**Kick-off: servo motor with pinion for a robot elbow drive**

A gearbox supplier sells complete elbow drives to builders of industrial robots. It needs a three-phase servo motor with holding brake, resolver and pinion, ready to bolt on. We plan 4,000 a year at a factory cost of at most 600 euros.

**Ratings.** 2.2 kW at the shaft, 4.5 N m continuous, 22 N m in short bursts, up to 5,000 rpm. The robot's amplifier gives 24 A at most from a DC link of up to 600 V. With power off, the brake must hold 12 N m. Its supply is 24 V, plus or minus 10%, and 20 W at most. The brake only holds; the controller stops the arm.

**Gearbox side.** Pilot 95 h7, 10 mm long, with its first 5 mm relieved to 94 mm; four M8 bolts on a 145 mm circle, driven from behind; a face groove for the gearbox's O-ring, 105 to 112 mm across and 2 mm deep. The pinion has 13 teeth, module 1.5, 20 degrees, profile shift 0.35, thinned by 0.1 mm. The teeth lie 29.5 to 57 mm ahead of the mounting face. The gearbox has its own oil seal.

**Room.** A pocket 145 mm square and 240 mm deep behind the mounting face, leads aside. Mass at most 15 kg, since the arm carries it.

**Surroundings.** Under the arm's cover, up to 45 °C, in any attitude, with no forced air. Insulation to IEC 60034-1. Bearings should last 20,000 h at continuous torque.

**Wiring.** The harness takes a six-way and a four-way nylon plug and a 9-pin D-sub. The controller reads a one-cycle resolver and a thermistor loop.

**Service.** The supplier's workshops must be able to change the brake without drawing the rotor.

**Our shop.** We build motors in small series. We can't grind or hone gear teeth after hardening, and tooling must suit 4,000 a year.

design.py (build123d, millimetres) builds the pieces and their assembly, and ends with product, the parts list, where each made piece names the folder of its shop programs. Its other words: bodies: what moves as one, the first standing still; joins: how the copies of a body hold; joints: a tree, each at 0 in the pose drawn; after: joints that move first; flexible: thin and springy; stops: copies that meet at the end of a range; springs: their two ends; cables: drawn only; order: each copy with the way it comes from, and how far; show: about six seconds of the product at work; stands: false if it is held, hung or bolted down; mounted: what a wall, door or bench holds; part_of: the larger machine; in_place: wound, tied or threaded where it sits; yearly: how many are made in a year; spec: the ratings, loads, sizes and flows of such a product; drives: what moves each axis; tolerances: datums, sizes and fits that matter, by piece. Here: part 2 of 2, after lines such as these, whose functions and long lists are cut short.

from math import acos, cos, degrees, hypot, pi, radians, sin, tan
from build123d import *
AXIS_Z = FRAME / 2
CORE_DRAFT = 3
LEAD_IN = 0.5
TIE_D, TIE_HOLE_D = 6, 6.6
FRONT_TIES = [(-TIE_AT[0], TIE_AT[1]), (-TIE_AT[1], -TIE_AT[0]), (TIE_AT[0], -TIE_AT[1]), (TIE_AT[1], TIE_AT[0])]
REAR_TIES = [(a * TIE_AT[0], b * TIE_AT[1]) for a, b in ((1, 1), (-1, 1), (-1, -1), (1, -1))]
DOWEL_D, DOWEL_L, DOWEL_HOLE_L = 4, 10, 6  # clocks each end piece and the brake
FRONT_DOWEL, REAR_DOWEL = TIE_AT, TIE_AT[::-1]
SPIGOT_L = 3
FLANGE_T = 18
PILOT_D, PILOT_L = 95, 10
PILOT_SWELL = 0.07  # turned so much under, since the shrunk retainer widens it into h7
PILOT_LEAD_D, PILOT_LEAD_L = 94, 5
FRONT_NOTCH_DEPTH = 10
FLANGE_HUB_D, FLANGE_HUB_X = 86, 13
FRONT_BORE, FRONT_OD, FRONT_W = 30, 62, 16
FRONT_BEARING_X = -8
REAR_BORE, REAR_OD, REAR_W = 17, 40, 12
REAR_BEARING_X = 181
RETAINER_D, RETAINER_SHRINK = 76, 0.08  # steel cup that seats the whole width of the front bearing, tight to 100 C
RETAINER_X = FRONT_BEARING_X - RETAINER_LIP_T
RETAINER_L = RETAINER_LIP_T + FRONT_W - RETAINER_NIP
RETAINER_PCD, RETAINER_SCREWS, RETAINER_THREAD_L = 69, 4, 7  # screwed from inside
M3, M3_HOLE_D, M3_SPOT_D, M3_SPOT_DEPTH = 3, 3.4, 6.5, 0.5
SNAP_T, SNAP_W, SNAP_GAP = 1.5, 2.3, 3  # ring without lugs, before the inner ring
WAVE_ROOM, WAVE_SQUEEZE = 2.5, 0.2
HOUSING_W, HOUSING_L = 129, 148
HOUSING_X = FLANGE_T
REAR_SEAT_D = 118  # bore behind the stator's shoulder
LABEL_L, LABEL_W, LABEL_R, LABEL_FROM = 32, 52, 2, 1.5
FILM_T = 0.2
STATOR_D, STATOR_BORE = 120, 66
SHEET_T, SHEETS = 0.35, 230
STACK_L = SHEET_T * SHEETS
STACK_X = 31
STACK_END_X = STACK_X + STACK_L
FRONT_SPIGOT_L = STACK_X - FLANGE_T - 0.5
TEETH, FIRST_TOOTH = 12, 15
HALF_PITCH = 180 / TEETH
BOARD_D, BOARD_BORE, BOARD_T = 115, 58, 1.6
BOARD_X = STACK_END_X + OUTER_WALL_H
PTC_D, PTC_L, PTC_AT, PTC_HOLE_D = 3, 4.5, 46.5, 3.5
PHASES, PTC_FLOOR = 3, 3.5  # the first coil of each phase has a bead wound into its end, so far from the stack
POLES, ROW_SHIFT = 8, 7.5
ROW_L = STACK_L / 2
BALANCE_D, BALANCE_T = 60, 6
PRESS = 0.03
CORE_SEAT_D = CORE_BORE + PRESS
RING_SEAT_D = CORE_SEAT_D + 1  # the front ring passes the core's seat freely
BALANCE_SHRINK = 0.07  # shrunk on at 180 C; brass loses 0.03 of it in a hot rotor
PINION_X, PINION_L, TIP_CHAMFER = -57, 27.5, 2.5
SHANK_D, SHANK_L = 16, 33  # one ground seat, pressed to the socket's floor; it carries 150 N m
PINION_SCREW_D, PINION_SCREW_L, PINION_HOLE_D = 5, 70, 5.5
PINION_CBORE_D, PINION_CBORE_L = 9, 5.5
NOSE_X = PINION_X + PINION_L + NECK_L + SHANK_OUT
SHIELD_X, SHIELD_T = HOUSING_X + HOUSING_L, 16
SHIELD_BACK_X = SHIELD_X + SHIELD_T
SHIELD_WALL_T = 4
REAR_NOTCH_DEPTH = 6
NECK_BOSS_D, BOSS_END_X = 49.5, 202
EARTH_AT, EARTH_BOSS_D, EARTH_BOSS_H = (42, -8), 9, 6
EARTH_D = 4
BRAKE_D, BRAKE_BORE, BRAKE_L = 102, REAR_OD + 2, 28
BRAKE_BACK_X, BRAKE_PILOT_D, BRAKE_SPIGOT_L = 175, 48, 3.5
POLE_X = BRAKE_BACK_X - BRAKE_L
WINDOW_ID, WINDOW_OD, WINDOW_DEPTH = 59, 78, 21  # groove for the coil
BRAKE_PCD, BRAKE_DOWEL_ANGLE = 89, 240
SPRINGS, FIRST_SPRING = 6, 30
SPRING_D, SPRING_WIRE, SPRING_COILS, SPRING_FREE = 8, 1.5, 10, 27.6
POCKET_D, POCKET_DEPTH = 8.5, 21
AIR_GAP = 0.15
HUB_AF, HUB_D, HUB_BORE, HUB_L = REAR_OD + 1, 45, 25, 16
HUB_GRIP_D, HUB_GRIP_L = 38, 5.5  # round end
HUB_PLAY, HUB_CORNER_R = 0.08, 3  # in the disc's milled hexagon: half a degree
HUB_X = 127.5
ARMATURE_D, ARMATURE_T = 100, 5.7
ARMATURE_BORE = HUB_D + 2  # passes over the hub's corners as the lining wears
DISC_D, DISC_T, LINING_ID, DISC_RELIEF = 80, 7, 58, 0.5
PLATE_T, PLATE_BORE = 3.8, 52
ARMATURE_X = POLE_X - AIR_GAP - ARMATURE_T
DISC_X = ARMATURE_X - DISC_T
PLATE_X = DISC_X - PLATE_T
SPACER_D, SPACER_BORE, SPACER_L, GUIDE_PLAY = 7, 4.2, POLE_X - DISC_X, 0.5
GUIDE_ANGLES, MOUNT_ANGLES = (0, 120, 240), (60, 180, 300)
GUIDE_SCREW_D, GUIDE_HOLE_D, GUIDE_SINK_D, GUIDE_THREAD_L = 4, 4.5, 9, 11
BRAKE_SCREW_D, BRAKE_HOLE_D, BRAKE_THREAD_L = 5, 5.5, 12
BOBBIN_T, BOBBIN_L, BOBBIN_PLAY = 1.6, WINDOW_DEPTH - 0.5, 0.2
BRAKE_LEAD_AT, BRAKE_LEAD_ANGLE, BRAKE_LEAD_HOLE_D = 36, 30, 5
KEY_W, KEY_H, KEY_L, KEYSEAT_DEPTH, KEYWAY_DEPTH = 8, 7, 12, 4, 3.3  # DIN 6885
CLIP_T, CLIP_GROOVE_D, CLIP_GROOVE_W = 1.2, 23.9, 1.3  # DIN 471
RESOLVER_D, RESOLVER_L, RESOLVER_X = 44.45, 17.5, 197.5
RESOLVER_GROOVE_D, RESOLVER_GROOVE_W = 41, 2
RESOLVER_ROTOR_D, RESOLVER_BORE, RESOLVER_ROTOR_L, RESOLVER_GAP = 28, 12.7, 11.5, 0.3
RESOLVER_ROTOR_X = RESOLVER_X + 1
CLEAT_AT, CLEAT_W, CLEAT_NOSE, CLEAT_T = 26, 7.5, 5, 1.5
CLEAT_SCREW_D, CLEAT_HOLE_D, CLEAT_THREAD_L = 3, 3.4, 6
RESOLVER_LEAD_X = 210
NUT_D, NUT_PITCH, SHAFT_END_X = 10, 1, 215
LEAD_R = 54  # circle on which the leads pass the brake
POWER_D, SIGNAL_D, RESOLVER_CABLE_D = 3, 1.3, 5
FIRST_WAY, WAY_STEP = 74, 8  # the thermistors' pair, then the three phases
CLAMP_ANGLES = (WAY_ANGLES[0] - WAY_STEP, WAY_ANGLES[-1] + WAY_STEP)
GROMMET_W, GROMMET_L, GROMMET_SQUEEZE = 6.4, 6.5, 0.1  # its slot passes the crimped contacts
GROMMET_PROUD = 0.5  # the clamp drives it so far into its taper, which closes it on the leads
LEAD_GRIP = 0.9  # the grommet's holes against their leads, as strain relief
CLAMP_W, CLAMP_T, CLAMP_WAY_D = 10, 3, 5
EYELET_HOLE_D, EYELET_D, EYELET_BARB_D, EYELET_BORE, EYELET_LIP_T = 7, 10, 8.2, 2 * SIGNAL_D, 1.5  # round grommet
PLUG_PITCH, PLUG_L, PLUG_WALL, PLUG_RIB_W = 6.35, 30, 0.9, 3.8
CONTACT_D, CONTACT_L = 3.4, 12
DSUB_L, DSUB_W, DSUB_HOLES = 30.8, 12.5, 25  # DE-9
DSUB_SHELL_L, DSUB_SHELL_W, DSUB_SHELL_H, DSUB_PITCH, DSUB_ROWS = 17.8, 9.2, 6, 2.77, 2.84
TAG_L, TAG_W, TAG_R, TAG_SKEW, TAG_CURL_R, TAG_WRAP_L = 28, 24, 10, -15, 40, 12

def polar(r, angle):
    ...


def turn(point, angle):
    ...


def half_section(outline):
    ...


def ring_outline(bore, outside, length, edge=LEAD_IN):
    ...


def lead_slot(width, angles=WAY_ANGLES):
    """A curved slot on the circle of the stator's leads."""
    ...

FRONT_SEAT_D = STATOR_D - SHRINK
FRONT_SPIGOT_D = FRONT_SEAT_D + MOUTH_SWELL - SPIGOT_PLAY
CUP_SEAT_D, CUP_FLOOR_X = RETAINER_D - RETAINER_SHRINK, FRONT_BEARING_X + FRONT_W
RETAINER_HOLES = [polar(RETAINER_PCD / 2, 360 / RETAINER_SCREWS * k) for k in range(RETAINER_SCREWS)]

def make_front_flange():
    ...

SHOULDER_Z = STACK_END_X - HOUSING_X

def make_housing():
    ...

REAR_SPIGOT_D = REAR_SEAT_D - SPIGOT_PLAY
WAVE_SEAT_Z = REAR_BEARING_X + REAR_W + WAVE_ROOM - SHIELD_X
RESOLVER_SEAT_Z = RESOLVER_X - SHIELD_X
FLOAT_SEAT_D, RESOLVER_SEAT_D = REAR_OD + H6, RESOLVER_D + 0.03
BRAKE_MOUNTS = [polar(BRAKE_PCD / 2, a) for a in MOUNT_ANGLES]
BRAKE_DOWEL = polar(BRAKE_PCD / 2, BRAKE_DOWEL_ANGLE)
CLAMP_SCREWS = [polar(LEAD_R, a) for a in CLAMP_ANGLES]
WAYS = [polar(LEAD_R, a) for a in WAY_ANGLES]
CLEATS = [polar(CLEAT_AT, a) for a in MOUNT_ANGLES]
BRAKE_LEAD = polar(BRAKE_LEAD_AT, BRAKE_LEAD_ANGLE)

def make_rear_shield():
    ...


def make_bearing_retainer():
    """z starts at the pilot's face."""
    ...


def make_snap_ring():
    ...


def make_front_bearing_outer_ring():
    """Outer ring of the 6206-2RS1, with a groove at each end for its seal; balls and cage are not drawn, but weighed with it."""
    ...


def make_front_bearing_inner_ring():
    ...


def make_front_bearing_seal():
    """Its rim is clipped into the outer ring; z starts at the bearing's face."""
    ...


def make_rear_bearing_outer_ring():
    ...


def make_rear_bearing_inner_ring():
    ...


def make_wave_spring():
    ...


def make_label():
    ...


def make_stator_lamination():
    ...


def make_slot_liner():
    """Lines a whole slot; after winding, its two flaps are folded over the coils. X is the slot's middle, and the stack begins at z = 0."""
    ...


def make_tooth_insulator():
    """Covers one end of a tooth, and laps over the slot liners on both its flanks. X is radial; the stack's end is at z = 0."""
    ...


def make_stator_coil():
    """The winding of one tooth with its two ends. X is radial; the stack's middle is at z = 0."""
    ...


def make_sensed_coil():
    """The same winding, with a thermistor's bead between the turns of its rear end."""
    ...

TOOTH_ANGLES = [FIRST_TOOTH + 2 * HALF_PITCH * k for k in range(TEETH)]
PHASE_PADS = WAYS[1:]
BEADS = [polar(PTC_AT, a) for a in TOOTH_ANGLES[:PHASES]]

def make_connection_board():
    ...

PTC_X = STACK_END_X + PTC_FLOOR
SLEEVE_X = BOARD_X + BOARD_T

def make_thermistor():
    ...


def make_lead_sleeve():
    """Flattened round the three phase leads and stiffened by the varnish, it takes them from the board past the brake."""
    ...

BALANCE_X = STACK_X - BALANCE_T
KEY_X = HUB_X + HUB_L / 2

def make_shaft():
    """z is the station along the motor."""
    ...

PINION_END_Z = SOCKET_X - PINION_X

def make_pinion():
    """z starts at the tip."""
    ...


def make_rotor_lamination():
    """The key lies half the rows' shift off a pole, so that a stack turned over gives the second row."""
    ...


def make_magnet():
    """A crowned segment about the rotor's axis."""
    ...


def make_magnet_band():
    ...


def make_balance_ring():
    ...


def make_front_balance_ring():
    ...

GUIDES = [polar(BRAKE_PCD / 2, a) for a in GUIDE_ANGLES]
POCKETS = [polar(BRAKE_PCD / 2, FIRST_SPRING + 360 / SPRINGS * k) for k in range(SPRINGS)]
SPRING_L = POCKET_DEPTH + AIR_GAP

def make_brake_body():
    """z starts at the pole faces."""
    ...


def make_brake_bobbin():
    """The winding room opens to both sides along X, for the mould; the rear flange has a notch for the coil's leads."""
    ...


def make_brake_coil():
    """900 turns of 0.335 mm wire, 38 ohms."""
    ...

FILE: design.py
def make_brake_armature():
    with BuildPart() as armature:
        with BuildSketch():
            Circle(ARMATURE_D / 2)
            Circle(ARMATURE_BORE / 2, mode=Mode.SUBTRACT)
            with PolarLocations(BRAKE_PCD / 2 + SPACER_D / 2, len(GUIDES)):
                SlotCenterToCenter(SPACER_D, SPACER_D + GUIDE_PLAY, mode=Mode.SUBTRACT)
        extrude(amount=ARMATURE_T)
    return armature.part


def make_brake_end_plate():
    """The friction face is at z = 0, and the screw heads are sunk in the other."""
    with BuildPart() as plate:
        with BuildSketch():
            Circle(BRAKE_D / 2)
            Circle(PLATE_BORE / 2, mode=Mode.SUBTRACT)
        extrude(amount=PLATE_T)
        with Locations(*[(*at, PLATE_T) for at in GUIDES]):
            CounterSinkHole(GUIDE_HOLE_D / 2, GUIDE_SINK_D / 2, counter_sink_angle=90)
    return plate.part


def friction_disc(across_flats, taper=0):
    with BuildPart() as disc:
        web = LINING_ID - 4 * DISC_RELIEF
        revolve(half_section([(0, DISC_RELIEF), (web, DISC_RELIEF), (LINING_ID, 0), (DISC_D, 0), (DISC_D - 0.3, DISC_T), (LINING_ID, DISC_T),
                              (web, DISC_T - DISC_RELIEF), (0, DISC_T - DISC_RELIEF)]), Axis.Z)
        with BuildSketch() as hexagon:
            RegularPolygon(across_flats / 2, 6, major_radius=False)
            fillet(hexagon.vertices(), HUB_CORNER_R)
        extrude(amount=DISC_T, taper=taper, mode=Mode.SUBTRACT)
    return disc.part


def make_friction_disc():
    return friction_disc(HUB_AF + HUB_PLAY)


HUB_FRONT = [(HUB_GRIP_D - 2 * LEAD_IN, 0), (HUB_GRIP_D, LEAD_IN), (HUB_GRIP_D, HUB_GRIP_L), (HUB_D, HUB_GRIP_L)]
HUB_CONE = [(HUB_D, HUB_L - 2.5), (HUB_AF - 2, HUB_L)]  # finds the disc


def make_brake_hub():
    with BuildPart() as hub:
        with BuildSketch():
            RegularPolygon(HUB_AF / 2, 6, major_radius=False)
        extrude(amount=HUB_L)
        revolve(half_section([(HUB_BORE, 0, LEAD_IN), *HUB_FRONT, *HUB_CONE, (HUB_BORE, HUB_L, LEAD_IN)]), Axis.Z, mode=Mode.INTERSECT)
        with BuildSketch():
            Rectangle(HUB_BORE / 2 + KEYWAY_DEPTH, KEY_W + 0.02, align=(Align.MIN, Align.CENTER))
        extrude(amount=HUB_L, mode=Mode.SUBTRACT)
    return hub.part


def make_hub_key():
    with BuildPart() as key:
        with BuildSketch(Plane.YZ):
            SlotOverall(KEY_L, KEY_W, rotation=90)
        extrude(amount=KEY_H)
    return key.part


def make_circlip():
    with BuildPart() as clip:
        with BuildSketch():
            with Locations((0.6, 0)):
                Circle(CLIP_GROOVE_D / 2 + 2.4)
            with GridLocations(1, 5.6, 1, 2):
                with Locations((-CLIP_GROOVE_D / 2 - 2, 0)):
                    Circle(2.3)
                    Circle(1, mode=Mode.SUBTRACT)
            Circle(CLIP_GROOVE_D / 2, mode=Mode.SUBTRACT)
            Rectangle(HUB_BORE, 1.6, align=(Align.MAX, Align.CENTER), mode=Mode.SUBTRACT)
        extrude(amount=CLIP_T)
    return clip.part


def make_brake_spacer():
    with BuildPart() as spacer:
        revolve(half_section([(SPACER_BORE, 0), (SPACER_D, 0, 0.2), (SPACER_D, SPACER_L, 0.2), (SPACER_BORE, SPACER_L)]), Axis.Z)
    return spacer.part


def make_brake_spring():
    with BuildPart() as spring:
        with BuildSketch():
            Circle(SPRING_D / 2)
            Circle(SPRING_D / 2 - SPRING_WIRE, mode=Mode.SUBTRACT)
        extrude(amount=SPRING_L)
    return spring.part


# ---------------------------------------------------------------- resolver, leads and plugs

def make_resolver_stator():
    groove, bore = BOSS_END_X - RESOLVER_X, RESOLVER_ROTOR_D + 2 * RESOLVER_GAP
    with BuildPart() as stator:
        revolve(half_section([(bore, 0, LEAD_IN), (RESOLVER_D, 0, LEAD_IN), (RESOLVER_D, groove), (RESOLVER_GROOVE_D, groove), (RESOLVER_GROOVE_D, groove + RESOLVER_GROOVE_W),
                              (RESOLVER_D, groove + RESOLVER_GROOVE_W), (RESOLVER_D, RESOLVER_L, 0.8), (bore, RESOLVER_L, LEAD_IN)]), Axis.Z)
    return stator.part


def make_resolver_rotor():
    with BuildPart() as rotor:
        revolve(half_section(ring_outline(RESOLVER_BORE, RESOLVER_ROTOR_D, RESOLVER_ROTOR_L)), Axis.Z)
    return rotor.part


def make_resolver_cleat():
    """Its nose, toward -x, lies in the resolver's groove."""
    with BuildPart() as cleat:
        with BuildSketch() as outline:
            Circle(CLEAT_W / 2)
            Rectangle(CLEAT_NOSE, CLEAT_W, align=(Align.MAX, Align.CENTER))
            fillet(outline.vertices().group_by(Axis.X)[0], 1)
            Circle(CLEAT_HOLE_D / 2, mode=Mode.SUBTRACT)
        extrude(amount=CLEAT_T)
    return cleat.part


def make_lead_grommet():
    """A wedge in the shield's slot, with a collar in each way of the clamp; the rear face is at z = 0.
    A knife slits it to each way, so that it goes on the leads from the side; the slits are not drawn"""
    with BuildPart() as grommet:
        extrude(lead_slot(GROMMET_W + GROMMET_SQUEEZE), GROMMET_PROUD)
        extrude(lead_slot(GROMMET_W + GROMMET_SQUEEZE), -GROMMET_L, taper=CORE_DRAFT)
        with BuildSketch():
            with Locations(*WAYS):
                Circle(CLAMP_WAY_D / 2)
        extrude(amount=CLAMP_T + GROMMET_PROUD)
        with BuildSketch():
            with Locations(*PHASE_PADS):
                Circle(LEAD_GRIP * POWER_D / 2)
            with PolarLocations(LEAD_R, 1, FIRST_WAY):
                SlotCenterToCenter(SIGNAL_D, LEAD_GRIP * SIGNAL_D, rotation=90)
        extrude(amount=GROMMET_L, both=True, mode=Mode.SUBTRACT)
    return grommet.part


def make_lead_clamp():
    """Keeps the grommet in and squeezes it; the crimped contacts pass its ways."""
    with BuildPart() as clamp:
        with BuildSketch():
            add(lead_slot(CLAMP_W, CLAMP_ANGLES))
            with Locations(*WAYS):
                Circle(CLAMP_WAY_D / 2, mode=Mode.SUBTRACT)
            with Locations(*CLAMP_SCREWS):
                Circle(M3_HOLE_D / 2, mode=Mode.SUBTRACT)
        extrude(amount=CLAMP_T)
    return clamp.part


def make_round_grommet():
    t = EYELET_LIP_T
    with BuildPart() as grommet:
        revolve(half_section([(EYELET_BORE, -t), (EYELET_HOLE_D - 0.5, -t), (EYELET_BARB_D, 0), (EYELET_HOLE_D, 0), (EYELET_HOLE_D, SHIELD_WALL_T), (EYELET_D, SHIELD_WALL_T),
                              (EYELET_D, SHIELD_WALL_T + t, 0.6), (EYELET_BORE, SHIELD_WALL_T + t)]), Axis.Z)
    return grommet.part


LUG_T, LUG_NECK, LUG_ANGLE, LUG_BARREL_L = 0.8, 7, 55, 8


def make_earth_lug():
    """A ring terminal whose barrel is bent up from the face."""
    barrel = Plane((0, LUG_NECK - 1, 1.3), z_dir=(0, *polar(1, LUG_ANGLE)))
    with BuildPart() as lug:
        with BuildSketch():
            Circle(EARTH_D)
            Rectangle(EARTH_D, LUG_NECK + 1, align=(Align.CENTER, Align.MIN))
            Circle((EARTH_D + 0.3) / 2, mode=Mode.SUBTRACT)
        extrude(amount=LUG_T)
        with BuildSketch(barrel):
            Circle(POWER_D / 2 + 0.6)
        extrude(amount=LUG_BARREL_L)
    return lug.part


def plug_ways(columns, rows):
    return [((i - (columns - 1) / 2) * PLUG_PITCH, (j - (rows - 1) / 2) * PLUG_PITCH) for j in range(rows) for i in range(columns)]


def plug_housing(columns, rows, latch):
    """A nylon housing at 6.35 pitch; the leads enter at z = 0 and the mouth is at PLUG_L."""
    wide, high = columns * PLUG_PITCH + 2 * PLUG_WALL, rows * PLUG_PITCH + 2 * PLUG_WALL
    with BuildPart() as plug:
        with BuildSketch():
            RectangleRounded(wide, high, 1)
        extrude(amount=PLUG_L)
        with BuildSketch(Plane.XY.offset(PLUG_L)):
            RectangleRounded(wide - 2 * PLUG_WALL, high - 2 * PLUG_WALL, 0.5)
        extrude(amount=-PLUG_L / 3, mode=Mode.SUBTRACT)
        with BuildSketch():
            with Locations(*plug_ways(columns, rows)):
                Circle(CONTACT_D / 2)
        extrude(amount=PLUG_L, mode=Mode.SUBTRACT)
        # latch
        with BuildSketch(Plane.YZ):
            Polygon((high / 2, 4), (high / 2 + latch, 1), (high / 2 + latch, 10), (high / 2 + latch / 2, PLUG_L - 4), (high / 2, PLUG_L - 4), align=None)
        extrude(amount=PLUG_PITCH / 2, both=True)
    return plug.part


def make_power_plug():
    wide, high = 3 * PLUG_PITCH + 2 * PLUG_WALL, 2 * PLUG_PITCH + 2 * PLUG_WALL
    with BuildPart() as plug:
        add(plug_housing(3, 2, 3))
        # on each side a panel ear that runs on as a guide rib, and below it a prong that reaches past the mouth
        with BuildSketch(Plane.YZ.offset(wide / 2 - 1)):
            Polygon((high / 2 - 1, 0), (high / 2 - 1, -3), (high / 2 + 3.5, -3), (high / 2 + 3.5, 9), (high / 2 + 1.6, 10), (high / 2 + 1.6, PLUG_L), (high / 2, PLUG_L), (high / 2, 0), align=None)
        ear = extrude(amount=-PLUG_RIB_W)
        with BuildSketch(Plane.YZ.offset(PLUG_PITCH / 2)):
            Polygon((-high / 2, 12), (-high / 2, PLUG_L), (-high / 2 - 2, PLUG_L + 9), (-high / 2 - 3.5, PLUG_L + 9), (-high / 2 - 4.5, PLUG_L - 4), align=None)
        prong = extrude(amount=PLUG_RIB_W)
        mirror([ear, prong], about=Plane.YZ)
    return plug.part


def make_brake_plug():
    with BuildPart() as plug:
        add(plug_housing(1, 4, 1.5))
    return plug.part


def make_plug_contact():
    with BuildPart() as contact:
        revolve(half_section([(0, 0), (CONTACT_D + 0.02, 0), (CONTACT_D + 0.02, CONTACT_L), (2.1, CONTACT_L + 1), (2.1, CONTACT_L + 9, 0.6), (0, CONTACT_L + 9)]), Axis.Z)
    return contact.part


def dsub_outline(less):
    with BuildSketch() as shape:
        Trapezoid(DSUB_SHELL_L + 1 - 2 * less, DSUB_SHELL_W - 2 * less, 80)
        fillet(shape.vertices(), 2.6 - less)
    return shape.sketch


DSUB_PINS = [((k - (count - 1) / 2) * DSUB_PITCH, side * DSUB_ROWS / 2) for count, side in ((5, -1), (4, 1)) for k in range(count)]
DSUB_BACK = 5


def make_dsub_shell():
    with BuildPart() as shell:
        with BuildSketch():
            RectangleRounded(DSUB_L, DSUB_W, 1)
            with GridLocations(DSUB_HOLES, 1, 2, 1):
                Circle(1.55, mode=Mode.SUBTRACT)
        extrude(amount=-0.8)
        extrude(dsub_outline(0), DSUB_SHELL_H)
        extrude(dsub_outline(-0.6), -DSUB_BACK + 1)
        extrude(dsub_outline(0.4), DSUB_SHELL_H, both=True, mode=Mode.SUBTRACT)
    return shell.part


def make_dsub_insert():
    with BuildPart() as insert:
        extrude(Pos(0, 0, 1) * dsub_outline(0.4), -DSUB_BACK - 1)
    return insert.part


def make_dsub_pin():
    with BuildPart() as pin:
        revolve(half_section([(0, 1), (1, 1), (1, DSUB_SHELL_H - 0.5, 0.3), (0, DSUB_SHELL_H - 0.5)]), Axis.Z)
    return pin.part


def make_lead_tag():
    """A curled film flag, wrapped round a lead that runs along X."""
    with BuildPart() as tag:
        with BuildSketch(Plane.YZ):
            with Locations((0, POWER_D / 2 - TAG_CURL_R)):
                Circle(TAG_CURL_R + FILM_T)
                Circle(TAG_CURL_R, mode=Mode.SUBTRACT)
        extrude(amount=TAG_L, both=True)
        with BuildSketch():
            with Locations((0, -TAG_W / 4)):
                RectangleRounded(TAG_L, TAG_W, TAG_R, rotation=TAG_SKEW)
        extrude(amount=TAG_W / 2, both=True, mode=Mode.INTERSECT)
        with BuildSketch(Plane.YZ):
            Circle(POWER_D / 2 + FILM_T / 2)
            Circle(POWER_D / 2 - 0.01, mode=Mode.SUBTRACT)
        extrude(amount=TAG_WRAP_L / 2, both=True)
    return tag.part


# ---------------------------------------------------------------- standard parts

def cap_screw(d, length, head, key):
    """ISO 4762."""
    with BuildPart() as screw:
        revolve(half_section([(0, -length), (d, -length, 0.12 * d), (d, 0), (head, 0), (head, d, 0.1 * d), (0, d)]), Axis.Z)
        with BuildSketch(Plane.XY.offset(d)):
            RegularPolygon(key / 2, 6, major_radius=False)
        extrude(amount=-0.55 * d, mode=Mode.SUBTRACT)
    return screw.part


def make_front_screw():
    return cap_screw(TIE_D, 25, 10, 5)


def make_rear_screw():
    return cap_screw(TIE_D, 25, 10, 5)


def make_pinion_screw():
    return cap_screw(PINION_SCREW_D, PINION_SCREW_L, 8.5, 4)


def make_brake_screw():
    return cap_screw(BRAKE_SCREW_D, 16, 8.5, 4)


def make_earth_screw():
    return cap_screw(EARTH_D, 8, 7, 3)


def make_cleat_screw():
    return cap_screw(CLEAT_SCREW_D, 6, 5.5, 2.5)


def make_retainer_screw():
    return cap_screw(M3, 10, 5.5, 2.5)


def make_clamp_screw():
    """ISO 7380 M3 x 8."""
    with BuildPart() as screw:
        with BuildSketch(Plane.XZ):
            with BuildLine():
                Polyline((1.15, 1.65), (0, 1.65), (0, -8), (1.15, -8), (M3 / 2, -7.65), (M3 / 2, 0), (2.85, 0), (2.85, 0.25))
                RadiusArc((2.85, 0.25), (1.15, 1.65), -3.2)
            make_face()
        revolve(axis=Axis.Z)
        with BuildSketch(Plane.XY.offset(1.65)):
            RegularPolygon(1, 6, major_radius=False)
        extrude(amount=-1.05, mode=Mode.SUBTRACT)
    return screw.part


def make_guide_screw():
    """ISO 10642 M4 x 25."""
    with BuildPart() as screw:
        revolve(half_section([(0, -25), (GUIDE_SCREW_D, -25, 0.4), (GUIDE_SCREW_D, -2.48), (8.96, 0), (0, 0)]), Axis.Z)
        with BuildSketch():
            RegularPolygon(1.25, 6, major_radius=False)
        extrude(amount=-1.8, mode=Mode.SUBTRACT)
    return screw.part


WASHER_T = 1.6


def make_washer():
    with BuildPart() as washer:
        with BuildSketch():
            Circle(6)
            Circle(3.2, mode=Mode.SUBTRACT)
        extrude(amount=WASHER_T)
    return washer.part


LOCK_WASHER_T = 0.5


def make_earth_washer():
    with BuildPart() as washer:
        with BuildSketch():
            Circle(4)
            Circle(2.15, mode=Mode.SUBTRACT)
        extrude(amount=LOCK_WASHER_T)
    return washer.part


def make_dowel():
    with BuildPart() as dowel:
        revolve(half_section([(0, 0), (DOWEL_D, 0, 0.4), (DOWEL_D, DOWEL_L, 0.4), (0, DOWEL_L)]), Axis.Z)
    return dowel.part


def make_resolver_nut():
    with BuildPart() as nut:
        with BuildSketch():
            RegularPolygon(8, 6, major_radius=False)
            Circle(NUT_D / 2, mode=Mode.SUBTRACT)
        extrude(amount=5)
    return nut.part


# ---------------------------------------------------------------- places

def point(x, at=(0, 0)):
    return [x, at[0], AXIS_Z + at[1]]


def station(x, at=(0, 0), angle=0, way=1):
    """A piece's Z along the shaft (way -1: toward the pinion), with its X at that angle."""
    return Location(Plane(point(x, at), x_dir=(0, *polar(1, angle)), z_dir=(way, 0, 0)))


def hanging(at, swing, droop, roll=0):
    """A plug on its leads: its Z points to -y, swung toward the pinion, drooping, and rolled about itself."""
    return Pos(*at) * Rot(Z=-swing) * Rot(X=90 + droop) * Rot(Z=roll)


POWER_PLUG = hanging((204.5, -14, 105), 13, 20)
BRAKE_PLUG = hanging((221.5, 16, 76.5), 3, 8)
DSUB = hanging((263.5, -20, 82.5), 3, 0, 110)
TAG = Pos(*point(SHIELD_BACK_X + 7, PHASE_PADS[0])) * Rot(Z=35) * Rot(Y=-4) * Pos(16, 0, 0) * Rot(X=14)
POWER_WAYS = [plug_ways(3, 2)[k] for k in (5, 4, 1, 2)]
BRAKE_WAYS = plug_ways(1, 4)
CONTACT_Z = 7
MAGNET_ANGLES = [360 / POLES * k + row * ROW_SHIFT / 2 for row in (1, -1) for k in range(POLES)]

if __name__ == "__main__":
    stator_sheet, rotor_sheet, insulator, coil, magnet = make_stator_lamination(), make_rotor_lamination(), make_tooth_insulator(), make_stator_coil(), make_magnet()
    front_screw, rear_screw, brake_screw, guide_screw, cleat_screw = make_front_screw(), make_rear_screw(), make_brake_screw(), make_guide_screw(), make_cleat_screw()
    washer, dowel, spacer, spring = make_washer(), make_dowel(), make_brake_spacer(), make_brake_spring()
    slot_liner, sensed_coil, bead, retainer_screw, clamp_screw = make_slot_liner(), make_sensed_coil(), make_thermistor(), make_retainer_screw(), make_clamp_screw()
    cleat, contact, dsub_pin, bearing_seal = make_resolver_cleat(), make_plug_contact(), make_dsub_pin(), make_front_bearing_seal()
    assembly = Compound(children=[
        station(HOUSING_X) * make_housing(),  # Housing-1
        station(0) * make_front_flange(),  # Front flange-1
        station(SHIELD_X) * make_rear_shield(),  # Rear shield-1
        *[station(FRONT_NOTCH_DEPTH - WASHER_T, at, way=-1) * front_screw for at in FRONT_TIES],  # Front screw
        *[station(FRONT_NOTCH_DEPTH, at, way=-1) * washer for at in FRONT_TIES],  # Washer
        *[station(SHIELD_BACK_X - REAR_NOTCH_DEPTH, at) * rear_screw for at in REAR_TIES],  # Rear screw
        station(HOUSING_X - DOWEL_L / 2, FRONT_DOWEL) * dowel,  # Dowel-1
        station(SHIELD_X - DOWEL_L / 2, REAR_DOWEL) * dowel,  # Dowel-2
        station(BRAKE_BACK_X - DOWEL_L / 2, BRAKE_DOWEL) * dowel,  # Dowel-3
        Location((HOUSING_X + LABEL_FROM + LABEL_L / 2, 0, AXIS_Z + HOUSING_W / 2)) * make_label(),  # Label-1
        station(FRONT_BEARING_X) * make_front_bearing_outer_ring(),  # Front bearing outer ring-1
        station(FRONT_BEARING_X) * make_front_bearing_inner_ring(),  # Front bearing inner ring-1
        station(FRONT_BEARING_X) * bearing_seal,  # Front bearing seal-1
        station(FRONT_BEARING_X + FRONT_W, way=-1) * bearing_seal,  # Front bearing seal-2
        station(RETAINER_X) * make_bearing_retainer(),  # Bearing retainer-1
        *[station(FLANGE_HUB_X - M3_SPOT_DEPTH, at) * retainer_screw for at in RETAINER_HOLES],  # Retainer screw
        station(FRONT_BEARING_X - SNAP_T) * make_snap_ring(),  # Snap ring-1
        station(REAR_BEARING_X) * make_rear_bearing_outer_ring(),  # Rear bearing outer ring-1
        station(REAR_BEARING_X) * make_rear_bearing_inner_ring(),  # Rear bearing inner ring-1
        station(REAR_BEARING_X + REAR_W - WAVE_SQUEEZE) * make_wave_spring(),  # Wave spring-1
        *[station(STACK_X + k * SHEET_T, angle=FIRST_TOOTH) * stator_sheet for k in range(SHEETS)],  # Stator lamination
        *[station(STACK_X, angle=a + HALF_PITCH) * slot_liner for a in TOOTH_ANGLES],  # Slot liner
        *[station(STACK_X, angle=a, way=-1) * insulator for a in TOOTH_ANGLES],  # Tooth insulator
        *[station(STACK_END_X, angle=a) * insulator for a in TOOTH_ANGLES],  # Tooth insulator
        *[station(STACK_X + STACK_L / 2, angle=a) * sensed_coil for a in TOOTH_ANGLES[:PHASES]],  # Sensed coil
        *[station(STACK_X + STACK_L / 2, angle=a) * coil for a in TOOTH_ANGLES[PHASES:]],  # Stator coil
        station(BOARD_X) * make_connection_board(),  # Connection board-1
        *[station(PTC_X, at) * bead for at in BEADS],  # Thermistor
        station(SLEEVE_X) * make_lead_sleeve(),  # Lead sleeve-1
        station(0) * make_shaft(),  # Shaft-1
        station(PINION_X) * make_pinion(),  # Pinion-1
        station(PINION_X + PINION_CBORE_L, way=-1) * make_pinion_screw(),  # Pinion screw-1
        station(BALANCE_X) * make_front_balance_ring(),  # Front balance ring-1
        station(STACK_END_X) * make_balance_ring(),  # Balance ring-1
        *[station(STACK_X + k * SHEET_T) * rotor_sheet for k in range(SHEETS // 2)],  # Rotor lamination
        *[station(STACK_X + ROW_L + (k + 1) * SHEET_T, way=-1) * rotor_sheet for k in range(SHEETS // 2)],  # Rotor lamination
        *[station(STACK_X + k // POLES * ROW_L, angle=a) * magnet for k, a in enumerate(MAGNET_ANGLES)],  # Magnet
        station(STACK_X) * make_magnet_band(),  # Magnet band-1
        station(KEY_X, (HUB_BORE / 2 - KEYSEAT_DEPTH, 0)) * make_hub_key(),  # Hub key-1
        station(HUB_X) * make_brake_hub(),  # Brake hub-1
        station(HUB_X + HUB_L) * make_circlip(),  # Circlip-1
        station(POLE_X) * make_brake_body(),  # Brake body-1
        station(POLE_X + WINDOW_DEPTH - BOBBIN_L, angle=BRAKE_LEAD_ANGLE) * make_brake_bobbin(),  # Brake bobbin-1
        station(POLE_X + WINDOW_DEPTH - BOBBIN_L) * make_brake_coil(),  # Brake coil-1
        *[station(POLE_X - AIR_GAP, at) * spring for at in POCKETS],  # Brake spring
        station(ARMATURE_X) * make_brake_armature(),  # Brake armature-1
        *[station(DISC_X, at) * spacer for at in GUIDES],  # Brake spacer
        station(DISC_X) * make_friction_disc(),  # Friction disc-1
        station(DISC_X, way=-1) * make_brake_end_plate(),  # Brake end plate-1
        *[station(PLATE_X + 0.02, at, way=-1) * guide_screw for at in GUIDES],  # Guide screw
        *[station(SHIELD_BACK_X, at) * brake_screw for at in BRAKE_MOUNTS],  # Brake screw
        station(RESOLVER_X) * make_resolver_stator(),  # Resolver stator-1
        station(RESOLVER_ROTOR_X) * make_resolver_rotor(),  # Resolver rotor-1
        station(RESOLVER_ROTOR_X + RESOLVER_ROTOR_L) * make_resolver_nut(),  # Resolver nut-1
        *[station(BOSS_END_X, at, a) * cleat for at, a in zip(CLEATS, MOUNT_ANGLES)],  # Resolver cleat
        *[station(BOSS_END_X + CLEAT_T, at) * cleat_screw for at in CLEATS],  # Cleat screw
        station(SHIELD_BACK_X) * make_lead_grommet(),  # Lead grommet-1
        station(SHIELD_BACK_X) * make_lead_clamp(),  # Lead clamp-1
        *[station(SHIELD_BACK_X + CLAMP_T, at) * clamp_screw for at in CLAMP_SCREWS],  # Clamp screw
        station(SHIELD_BACK_X - SHIELD_WALL_T, BRAKE_LEAD) * make_round_grommet(),  # Round grommet-1

        station(SHIELD_BACK_X + EARTH_BOSS_H, EARTH_AT) * make_earth_lug(),  # Earth lug-1
        station(SHIELD_BACK_X + EARTH_BOSS_H + LUG_T, EARTH_AT) * make_earth_washer(),  # Earth washer-1
        station(SHIELD_BACK_X + EARTH_BOSS_H + LUG_T + LOCK_WASHER_T, EARTH_AT) * make_earth_screw(),  # Earth screw-1
        POWER_PLUG * make_power_plug(),  # Power plug-1
        BRAKE_PLUG * make_brake_plug(),  # Brake plug-1
        *[POWER_PLUG * Pos(*at, CONTACT_Z) * contact for at in POWER_WAYS],  # Plug contact
        *[BRAKE_PLUG * Pos(*at, CONTACT_Z) * contact for at in BRAKE_WAYS],  # Plug contact
        DSUB * make_dsub_shell(),  # Dsub shell-1
        DSUB * make_dsub_insert(),  # Dsub insert-1
        *[DSUB * Pos(*at) * dsub_pin for at in DSUB_PINS],  # Dsub pin
        TAG * make_lead_tag(),  # Lead tag-1
    ])


def copies(name, count, first=1):
    return [f"{name}-{k}" for k in range(first, first + count)]


def put(names, way, travel):
    return {"put": [names] if isinstance(names, str) else names, "from": list(way), "travel": travel}


def fit(d, z, size):
    """The limits of a round face, at that diameter and level of its piece."""
    return {"at": [0, d / 2, z], "size": size}


def thickness(d, z, within):
    """The limits between a piece's faces at 0 and z, measured on that diameter."""
    return {"datums": [[0, d / 2, 0]], "features": [{"at": [0, d / 2, z], "place": within}]}


def lead(d, finish, *corners):
    """A lead through its corners, bent to a little over three diameters' radius at each."""
    corners, radius = [Vector(c) for c in corners], 3.2 * d
    legs = [(b - a).normalized() for a, b in zip(corners, corners[1:])]
    through = [(corners[0], legs[0])]
    for corner, before, after in zip(corners[1:], legs, legs[1:]):
        half = radians(before.get_angle(after)) / 2
        through += [(corner - before * radius * tan(half), before), (corner + after * radius * tan(half), after)]
    through.append((corners[-1], legs[-1]))
    return {"d": d, "finish": finish, "through": [["frame", list(at), list(way)] for at, way in through]}


def into(place, at=(0, 0), depth=CONTACT_Z, straight=8):
    """The last two corners of a lead, square into a plug."""
    return [(place * Pos(*at, z)).position for z in (-straight, depth)]


def from_board(at, out):
    return [point(BOARD_X + BOARD_T, at), point(SHIELD_BACK_X + out, at)]


def from_bead(k, side, x):
    """One of a bead's two wires, up through the board."""
    at = turn((PTC_AT, side * SIGNAL_D / 2), TOOTH_ANGLES[k])
    return [point(PTC_X + PTC_L, at), point(x, at)]


def from_triplet(side, out):
    """An end of the three beads in series: the first bead's runs round the board, the last one's straight to the grommet."""
    way, level = turn((LEAD_R, side * SIGNAL_D / 2), FIRST_WAY), SLEEVE_X + 4
    if side < 0:
        start = [*from_bead(0, side, level), *[point(level, polar(LEAD_R + 1, a)) for a in (25, 50)], point(level, way)]
    else:
        start = [*from_bead(PHASES - 1, side, level - 2.4), point(level + 1.2, way)]
    return [*start, point(SHIELD_BACK_X + out, way)]


def from_brake(side, out):
    at = turn((BRAKE_LEAD_AT, side * SIGNAL_D / 2), BRAKE_LEAD_ANGLE)
    return [point(POLE_X + WINDOW_DEPTH - BOBBIN_T, at), point(SHIELD_BACK_X + out, at)]


def from_lug(out):
    place = station(SHIELD_BACK_X + EARTH_BOSS_H, EARTH_AT) * Pos(0, LUG_NECK - 1, 1.3) * Rot(X=LUG_ANGLE - 90)
    return [(place * Pos(0, 0, z)).position for z in (LUG_BARREL_L, LUG_BARREL_L + out)]


REAR, FRONT, UP = (1, 0, 0), (-1, 0, 0), (0, 0, 1)
STATOR_SHEETS, ROTOR_SHEETS = copies("Stator lamination", SHEETS), copies("Rotor lamination", SHEETS)
LINERS, INSULATORS, MAGNETS = copies("Slot liner", TEETH), copies("Tooth insulator", 2 * TEETH), copies("Magnet", 2 * POLES)
COILS, THERMISTORS = copies("Sensed coil", PHASES) + copies("Stator coil", TEETH - PHASES), copies("Thermistor", PHASES)
WINDING = {"bought": "enamelled copper winding wire 1.12 mm, class H, 30 turns", "material": "copper", "finish": "copper", "grams": 57}
DSUB_PARTS = ["Dsub shell-1", "Dsub insert-1", *copies("Dsub pin", len(DSUB_PINS))]
RESOLVER = "frameless brushless resolver, 1X, 7 V 10 kHz, size 18"
DSUB_PLUG = "D-sub plug DE-9, male"

product = {
    "name": "Robot joint servo motor with pinion",
    "yearly": 4000,
    "part_of": "elbow gearbox of an industrial robot",
    "stands": False,
    "mounted": ["Front flange-1"],
    "pieces": {
        "Housing": {"folder": "housing", "material": "aluminium 6063-T6", "finish": "aluminium"},
        "Front flange": {"folder": "front_flange", "material": "aluminium A356", "finish": "#b0afaa cast aluminium"},
        "Rear shield": {"folder": "rear_shield", "material": "aluminium A356", "finish": "#b0afaa cast aluminium"},
        "Bearing retainer": {"folder": "bearing_retainer", "material": "mild steel S235", "finish": "blackened steel"},
        "Stator lamination": {"folder": "stator_lamination", "material": "electrical steel M270-35A", "finish": "steel"},
        "Tooth insulator": {"folder": "tooth_insulator", "material": "PBT-GF30 V0", "finish": "black plastic"},
        "Connection board": {"folder": "connection_board", "material": "FR4", "finish": "green plastic"},
        "Shaft": {"folder": "shaft", "material": "alloy steel 42CrMo4", "finish": "steel"},
        "Pinion": {"folder": "pinion", "material": "case-hardening steel 16MnCr5", "finish": "#5a554e steel"},
        "Rotor lamination": {"folder": "rotor_lamination", "material": "electrical steel M270-35A", "finish": "steel"},
        "Balance ring": {"folder": "balance_ring", "material": "brass C360", "finish": "brass"},
        "Front balance ring": {"folder": "front_balance_ring", "material": "brass C360", "finish": "brass"},
        "Brake hub": {"folder": "brake_hub", "material": "steel C45", "finish": "blackened steel"},
        "Brake body": {"folder": "brake_body", "material": "mild steel S235", "finish": "zinc steel"},
        "Brake bobbin": {"folder": "brake_bobbin", "material": "PBT-GF30 V0", "finish": "black plastic"},
        "Brake spring": {"folder": "brake_spring", "material": "spring steel", "finish": "steel"},
        "Brake armature": {"folder": "brake_armature", "material": "mild steel S235", "finish": "steel"},
        "Brake end plate": {"folder": "brake_end_plate", "material": "mild steel S235", "finish": "steel"},
        "Brake spacer": {"folder": "brake_spacer", "material": "stainless steel 303", "finish": "stainless steel"},
        "Friction disc": {"folder": "friction_disc", "material": "bakelite", "finish": "#4a3a2c plastic"},  # a phenolic holding-brake compound, static friction 0.35 at least
        "Resolver cleat": {"folder": "resolver_cleat", "material": "steel C45", "finish": "blackened steel"},
        "Lead grommet": {"folder": "lead_grommet", "material": "rubber NBR", "finish": "black rubber"},
        "Lead clamp": {"folder": "lead_clamp", "material": "mild steel S235", "finish": "zinc steel"},
        "Stator coil": WINDING,
        "Sensed coil": WINDING,
        "Slot liner": {"bought": "aramid slot paper 0.25 mm, class H, creased", "material": "aramid paper", "finish": "#e8dfc0 plastic", "grams": 1.7, "flexible": True},
        "Lead sleeve": {"bought": "varnished glass-fibre sleeving, class H, 4 kV", "material": "glass fibre", "finish": "#d9d2b8 plastic", "grams": 1.2},
        "Brake coil": {"bought": "enamelled copper winding wire 0.335 mm, 900 turns, 24 V 15 W", "material": "copper", "finish": "copper", "grams": 154},
        "Magnet": {"bought": "NdFeB arc magnet N42SH, nickel plated", "material": "NdFeB", "finish": "nickel", "grams": 20},
        "Magnet band": {"bought": "glass-fibre banding tape with epoxy, 0.3 mm", "material": "glass fibre", "finish": "#c9b77a plastic", "grams": 9},
        "Thermistor": {"bought": "PTC thermistor bead 130 C, one of a triplet to DIN 44082", "finish": "black plastic", "grams": 0.1},
        "Front bearing outer ring": {"bought": "ball bearing 6206-2RS1 C3, 30 x 62 x 16", "material": "bearing steel 100Cr6", "finish": "steel", "grams": 126},
        "Front bearing inner ring": {"bought": "ball bearing 6206-2RS1 C3, 30 x 62 x 16", "material": "bearing steel 100Cr6", "finish": "steel", "grams": 70},
        "Front bearing seal": {"bought": "ball bearing 6206-2RS1 C3, 30 x 62 x 16", "material": "rubber NBR", "finish": "black rubber", "grams": 2, "flexible": True},
        "Rear bearing outer ring": {"bought": "ball bearing 6203-ZZ C3, 17 x 40 x 12", "material": "bearing steel 100Cr6", "finish": "steel", "grams": 46},
        "Rear bearing inner ring": {"bought": "ball bearing 6203-ZZ C3, 17 x 40 x 12", "material": "bearing steel 100Cr6", "finish": "steel", "grams": 19},
        "Wave spring": {"bought": "wave spring washer 39 x 33 x 0.5 for a 40 bearing, free height 4", "material": "spring steel", "finish": "blackened steel", "grams": 1.3, "flexible": True},
        "Hub key": {"bought": "parallel key DIN 6885 A 8 x 7 x 12", "material": "steel C45", "finish": "steel", "grams": 5},
        "Circlip": {"bought": "circlip DIN 471 25 x 1.2", "material": "spring steel", "finish": "blackened steel", "grams": 2, "flexible": True},
        "Snap ring": {"bought": "snap ring SW 30 x 1.5 for shafts", "material": "spring steel", "finish": "#74403a steel", "grams": 2.5, "flexible": True},
        "Resolver stator": {"bought": RESOLVER, "finish": "#2f9bd6 paint", "grams": 95},
        "Resolver rotor": {"bought": RESOLVER, "finish": "steel", "grams": 40},
        "Resolver nut": {"bought": "ISO4035 M10x1"},  # with its fine pitch it is sold as ISO 8675
        "Front screw": {"bought": "ISO4762 M6x25", "finish": "blackened steel"},
        "Rear screw": {"bought": "ISO4762 M6x25", "finish": "blackened steel"},
        "Washer": {"bought": "ISO7089 M6", "finish": "blackened steel"},
        "Pinion screw": {"bought": "ISO4762 M5x70"},
        "Brake screw": {"bought": "ISO4762 M5x16", "finish": "blackened steel"},
        "Guide screw": {"bought": "ISO10642 M4x25"},
        "Cleat screw": {"bought": "ISO4762 M3x6", "finish": "blackened steel"},
        "Retainer screw": {"bought": "ISO4762 M3x10"},
        "Clamp screw": {"bought": "ISO7380 M3x8"},
        "Earth screw": {"bought": "ISO4762 M4x8"},
        "Earth washer": {"bought": "serrated lock washer DIN 6798 A, M4", "material": "spring steel", "finish": "zinc steel", "grams": 0.1},
        "Dowel": {"bought": "ISO2338 4x10"},
        "Round grommet": {"bought": "push-in rubber grommet for a 7 mm hole", "material": "rubber NBR", "finish": "black rubber", "grams": 1},
        "Earth lug": {"bought": "ring terminal M4, 2.5 mm2, angled", "material": "copper", "finish": "tin", "grams": 1},
        "Power plug": {"bought": "nylon plug housing, 6 ways, 6.35 pitch, 600 V", "material": "PA6", "finish": "#e3d291 plastic", "grams": 9},
        "Brake plug": {"bought": "nylon plug housing, 4 ways, 6.35 pitch, 600 V", "material": "PA6", "finish": "#ddd3ac plastic", "grams": 6},
        "Plug contact": {"bought": "high-current crimp pin contact 2.1 mm, 25 A", "material": "brass C260", "finish": "brass", "grams": 0.6},
        "Dsub shell": {"bought": DSUB_PLUG, "material": "steel DC01", "finish": "nickel", "grams": 3.5},
        "Dsub insert": {"bought": DSUB_PLUG, "material": "PBT-GF30 V0", "finish": "black plastic", "grams": 1.3},
        "Dsub pin": {"bought": DSUB_PLUG, "material": "brass C260", "finish": "gold", "grams": 0.03},
        "Label": {"bought": "self-adhesive polyester label 52 x 32", "material": "PET", "finish": "white plastic", "grams": 0.4},
        "Lead tag": {"bought": "self-adhesive cable flag label", "material": "PET", "finish": "white plastic", "grams": 0.2},
    },
    "tolerances": {
        # the shrink and press fits, and the seats that centre rotor, resolver and motor
        "Housing": {"features": [fit(FRONT_SEAT_D, SHOULDER_Z / 2, "JS7"), fit(REAR_SEAT_D, HOUSING_L - SPIGOT_L, "JS7")]},
        "Stator lamination": {"features": [fit(STATOR_D, SHEET_T / 2, [-0.05, 0.06])]},
        "Front flange": {"features": [fit(PILOT_D - PILOT_SWELL, -PILOT_LEAD_L / 2, "js6"), fit(CUP_SEAT_D, 0, "JS6"), fit(FRONT_SPIGOT_D, FLANGE_T + FRONT_SPIGOT_L / 2, "js7")]},
        "Bearing retainer": {"features": [fit(RETAINER_D, RETAINER_L / 2, "js6")]},
        "Rear shield": {"features": [fit(REAR_SPIGOT_D, -SPIGOT_L / 2, "js7"), fit(FLOAT_SEAT_D, WAVE_SEAT_Z - WAVE_ROOM, "JS6"), fit(RESOLVER_SEAT_D, RESOLVER_SEAT_Z + 1, "JS7")]},
        "Shaft": {"features": [fit(SHANK_D, NOSE_X + SHANK_L / 2, "JS6"), fit(RING_SEAT_D, BALANCE_X + BALANCE_T / 2, "h6")]},
        "Pinion": {"features": [fit(SHANK_D + PRESS, PINION_END_Z - SHANK_L / 2, "js6")]},
        "Front balance ring": {"features": [fit(RING_SEAT_D - BALANCE_SHRINK, BALANCE_T / 2, "JS7")]},
        "Balance ring": {"features": [fit(CORE_SEAT_D - BALANCE_SHRINK, BALANCE_T / 2, "JS7")]},
        # these three set the brake's air gap
        "Brake spacer": thickness((SPACER_BORE + SPACER_D) / 2, SPACER_L, 0.01),
        "Friction disc": thickness((LINING_ID + DISC_D) / 2, DISC_T, 0.02),
        "Brake armature": thickness(DISC_D, ARMATURE_T, 0.01),
    },
    "bodies": {
        "frame": ["Housing-1"],
        "rotor": ["Shaft-1", "Pinion-1", "Pinion screw-1", "Front balance ring-1", "Balance ring-1", *ROTOR_SHEETS, *MAGNETS, "Magnet band-1", "Hub key-1", "Brake hub-1", "Circlip-1",
                  "Front bearing inner ring-1", "Snap ring-1", "Rear bearing inner ring-1", "Resolver rotor-1", "Resolver nut-1"],
        "armature": ["Brake armature-1"],
        "disc": ["Friction disc-1"],
    },
    # Thread lock holds the resolver's nut and all screws save the earth screw; it is not listed
    "joins": [
        *[[a, b, "glue"] for stack in (STATOR_SHEETS, ROTOR_SHEETS) for a, b in zip(stack, stack[1:])],
        *[[sheet, "Housing-1", "press"] for sheet in STATOR_SHEETS],  # shrunk in
        # liners and insulators are pushed on and wound over, and the winding's varnish then bonds them and the sleeve
        *[[name, STATOR_SHEETS[SHEETS // 2], "glue"] for name in LINERS],
        ["Lead sleeve-1", "Connection board-1", "glue"],
        *[[name, STATOR_SHEETS[0], "glue"] for name in INSULATORS[:TEETH]],
        *[[name, STATOR_SHEETS[-1], "glue"] for name in INSULATORS[TEETH:]],
        *[[coil, name, "linked"] for coil, name in zip(2 * COILS, INSULATORS)],
        *[[coil, "Connection board-1", "solder"] for coil in COILS],
        *[[name, coil, "glue"] for name, coil in zip(THERMISTORS, COILS)],
        *[[sheet, "Shaft-1", "glue"] for sheet in (ROTOR_SHEETS[0], ROTOR_SHEETS[-1])],  # every sheet is keyed and bonded
        *[[name, ROTOR_SHEETS[SHEETS // 4 + SHEETS // 2 * (k // POLES)], "glue"] for k, name in enumerate(MAGNETS)],  # bonded along their whole length
        *[["Magnet band-1", name, "tie"] for name in MAGNETS],
        # the rings are shrunk on; the hub's is a light fit, and key and circlip hold it
        *[[name, "Shaft-1", "press"] for name in ("Front balance ring-1", "Balance ring-1", "Pinion-1", "Brake hub-1", "Front bearing inner ring-1", "Rear bearing inner ring-1")],
        ["Circlip-1", "Shaft-1", "snap"], ["Snap ring-1", "Shaft-1", "snap"],
        *[[name, "Front bearing outer ring-1", "snap"] for name in copies("Front bearing seal", 2)],
        ["Bearing retainer-1", "Front flange-1", "press"],
        ["Dowel-1", "Housing-1", "press"], ["Dowel-2", "Housing-1", "press"], ["Dowel-3", "Brake body-1", "press"],
        ["Brake coil-1", "Brake bobbin-1", "linked"], ["Brake bobbin-1", "Brake body-1", "glue"],  # potted, with the roots of its leads
        ["Round grommet-1", "Rear shield-1", "snap"],
        # the contacts catch in their housings by lances
        *[[name, "Power plug-1", "press"] for name in copies("Plug contact", 4)],
        *[[name, "Brake plug-1", "press"] for name in copies("Plug contact", 4, 5)],
        ["Label-1", "Housing-1", "glue"],
    ],
    "joints": [
        {"name": "brake", "type": "slide", "on": "frame", "moves": "armature", "at": point(ARMATURE_X), "axis": list(REAR), "range": [0, AIR_GAP]},
        {"name": "shaft", "type": "hinge", "on": "frame", "moves": "rotor", "at": point(0), "axis": list(REAR), "after": {"brake": AIR_GAP}},
        {"name": "float", "type": "slide", "on": "rotor", "moves": "disc", "at": point(DISC_X), "axis": list(REAR), "range": [0, AIR_GAP], "after": {"brake": AIR_GAP}},
    ],
    "stops": [
        {"joint": "brake", "at": 0, "between": ["Brake armature-1", "Friction disc-1"]},
        {"joint": "brake", "at": AIR_GAP, "between": ["Brake armature-1", "Brake body-1"]},
        {"joint": "float", "at": 0, "between": ["Friction disc-1", "Brake end plate-1"]},
        {"joint": "float", "at": AIR_GAP, "between": ["Friction disc-1", "Brake armature-1"]},
    ],
    "springs": [{"copy": name, "from": ["armature", point(POLE_X - AIR_GAP, at)], "to": ["frame", point(POLE_X + POCKET_DEPTH, at)]}
                for name, at in zip(copies("Brake spring", SPRINGS), POCKETS)],
    "drives": [
        {"joint": "shaft", "by": ["Stator coil-1", MAGNETS[0]], "rated": 4.5, "peak": 22, "speed": 5000 * 6, "brake": True},
    ],
    # Supplies, all from the robot's controller, which holds their fuses and current limits, and whose stop circuit cuts the first two:
    #   three phases from a DC link of up to 600 V, 4.6 A rated, 24 A peak: power plug, white, red and black leads of 2 mm2, connection board, coils in star
    #   brake, 24 V DC, 0.63 A: brake plug, two yellow leads, brake coil
    #   thermistor input, 2.5 V, 1 mA: brake plug, two black leads, three PTC beads in series, one in each phase
    #   resolver excitation, 7 V AC, 50 mA, with sine and cosine back: D-sub, grey cable of three shielded pairs, resolver stator
    #   protective earth: power plug, green lead, lug and screw on the rear shield
    "cables": [
        lead(POWER_D, "white plastic", *from_board(PHASE_PADS[0], 7), (TAG * Pos(20, 0, 0)).position, (228, 14, 122), (220, 4, 126), *into(POWER_PLUG, POWER_WAYS[0], straight=3)),
        lead(POWER_D, "#e0405c plastic", *from_board(PHASE_PADS[1], 9), (199, 6, 107), (237, 46, 114), (215, 2, 126), *into(POWER_PLUG, POWER_WAYS[1], straight=3)),
        lead(POWER_D, "black plastic", *from_board(PHASE_PADS[2], 9), (199, -4, 107), (219, 29, 97), (229, 12, 126), *into(POWER_PLUG, POWER_WAYS[2], straight=3)),
        lead(POWER_D, "#0fa888 plastic", *from_lug(14), (208, 28, 81), (235, 29, 124), (221, -3, 102), *into(POWER_PLUG, POWER_WAYS[3], straight=4)),
        *[lead(SIGNAL_D, "yellow plastic", *from_brake(side, 8), (202, 31 + side, 73 + 2 * side), *into(BRAKE_PLUG, at, straight=15 + side)) for side, at in zip((-1, 1), BRAKE_WAYS[:2])],
        *[lead(SIGNAL_D, "black plastic", *from_triplet(side, 8 + side), (202, 37 - 2 * side, 103 + side), *into(BRAKE_PLUG, at, straight=20)) for side, at in zip((-1, 1), BRAKE_WAYS[2:])],
        *[lead(SIGNAL_D, "black plastic", *from_bead(k, 1, SLEEVE_X + 4), *from_bead(k + 1, -1, SLEEVE_X + 4)[::-1]) for k in range(PHASES - 1)],
        lead(RESOLVER_CABLE_D, "#c4c4b8 plastic", point(RESOLVER_LEAD_X, (RESOLVER_D / 2, 0)), point(RESOLVER_LEAD_X, (42, 0)), (240, 42, 75), (252, 18, 83), (259, 2, 86),
             (DSUB * Pos(0, 0, -DSUB_BACK)).position),
    ],
    # The leads come crimped and tested, are soldered to the board, and click into their plugs last; the wound stator is varnished
    "order": [
        {"group": "stator", "steps": [
            {"put": STATOR_SHEETS[:1]},
            *[put(sheet, REAR, 2) for sheet in STATOR_SHEETS[1:]],
            put(LINERS, REAR, 90),
            put(INSULATORS[:TEETH], FRONT, 15),
            put(INSULATORS[TEETH:], REAR, 15),
            {"put": COILS, "in_place": "wound"},
            put(THERMISTORS, REAR, 12),
            put("Connection board-1", REAR, 10),
            put("Lead sleeve-1", REAR, 10)]},
        {"group": "core", "steps": [{"put": ROTOR_SHEETS[:1]}, *[put(sheet, REAR, 2) for sheet in ROTOR_SHEETS[1:]]]},
        {"group": "cup", "steps": [{"put": ["Bearing retainer-1"]}, put(["Front bearing outer ring-1", "Front bearing inner ring-1", *copies("Front bearing seal", 2)], REAR, 20)]},
        # the cup drops into the warm flange, and is screwed home before it cools
        {"group": "flange", "steps": [{"put": ["Front flange-1"]}, put("@cup", FRONT, 25), put(copies("Retainer screw", RETAINER_SCREWS), REAR, 25)]},
        # the pinion is pressed into the bare shaft, so that no bearing takes that force
        {"group": "rotor", "steps": [
            {"put": ["Shaft-1"]},
            put("Pinion-1", FRONT, 40),
            put("Pinion screw-1", FRONT, 75),
            put("Front balance ring-1", REAR, 195),
            put("@core", REAR, 190),
            put("Balance ring-1", REAR, 110),
            *[put(name, (0, *polar(1, a)), 10) for name, a in zip(MAGNETS, MAGNET_ANGLES)],
            {"put": ["Magnet band-1"], "in_place": "wound"},
            put("Hub key-1", (0, 1, 0), 15),
            put("Brake hub-1", REAR, 90),
            put("Circlip-1", REAR, 75),
            put(["Rear bearing outer ring-1", "Rear bearing inner ring-1"], REAR, 40),
            put("@flange", FRONT, 95),
            put("Snap ring-1", FRONT, 55)]},
        {"group": "coil", "steps": [{"put": ["Brake bobbin-1"]}, {"put": ["Brake coil-1"], "in_place": "wound"}]},
        {"group": "brake", "steps": [
            {"put": ["Brake body-1"]},
            put("Dowel-3", REAR, 10),
            put("@coil", FRONT, 25),
            put(copies("Brake spring", SPRINGS), FRONT, 25),
            put("Brake armature-1", FRONT, 10),
            put(copies("Brake spacer", 3), FRONT, 20),
            put("Friction disc-1", FRONT, 15),
            put("Brake end plate-1", FRONT, 10),
            put(copies("Guide screw", 3), FRONT, 30)]},
        # on the bench the brake is screwed to the shield, gauged and tried, and its disc is left centred; grease keeps the wave spring in
        {"group": "shield", "steps": [
            {"put": ["Rear shield-1"]},
            put("Round grommet-1", REAR, 30),
            put("Wave spring-1", FRONT, 35),
            put("@brake", FRONT, 20),
            put(copies("Brake screw", 3), REAR, 40)]},
        {"put": ["Housing-1"]},
        put("@stator", FRONT, 115),
        put("Dowel-1", FRONT, 10),
        put("Dowel-2", REAR, 10),
        put("@rotor", FRONT, 205),
        put(copies("Washer", 4), FRONT, 15),
        put(copies("Front screw", 4), FRONT, 40),
        # the shield passes its brake over the rear bearing, and the shaft is turned until the hub finds the disc
        put("@shield", REAR, 90),
        put(copies("Rear screw", 4), REAR, 35),
        put("Lead grommet-1", REAR, 15),
        put("Lead clamp-1", REAR, 15),
        put(copies("Clamp screw", 2), REAR, 20),
        put("Earth lug-1", REAR, 20),
        put("Earth washer-1", REAR, 20),
        put("Earth screw-1", REAR, 25),
        put(["Resolver stator-1", "Resolver rotor-1"], REAR, 25),
        put("Resolver nut-1", REAR, 10),
        *[put(name, (0, *polar(1, a)), 8) for name, a in zip(copies("Resolver cleat", 3), MOUNT_ANGLES)],
        put(copies("Cleat screw", 3), REAR, 25),
        {"group": "power plug", "steps": [{"put": ["Power plug-1"]}, put(copies("Plug contact", 4), -Plane(POWER_PLUG).z_dir, 35)]},
        {"group": "brake plug", "steps": [{"put": ["Brake plug-1"]}, put(copies("Plug contact", 4, 5), -Plane(BRAKE_PLUG).z_dir, 35)]},
        put("@power plug", UP, 50),
        put("@brake plug", REAR, 30),
        put(DSUB_PARTS, REAR, 20),
        put("Lead tag-1", UP, 20),
        put("Label-1", UP, 5),
    ],
    "show": [
        {"move": {"brake": AIR_GAP}, "seconds": 0.4},
        {"move": {"shaft": 1080}, "seconds": 2.8},
        {"move": {"shaft": 0}, "seconds": 2.4},
        {"move": {"brake": 0}, "seconds": 0.4},
    ],
    "spec": {
        "grams": 13000,
        "volts": 400,  # the class of the winding, which an inverter feeds and not the mains
        "watts": 2200,  # at the shaft
        "mates": [["Front flange-1", "PCD 145"]],
        "loads": [{"joint": "shaft", "newton_metres": 22}, {"on": "Pinion-1", "newtons": 2400, "way": [0, 1, 0], "at": point(PINION_X + PINION_L / 2)}],
    },
}
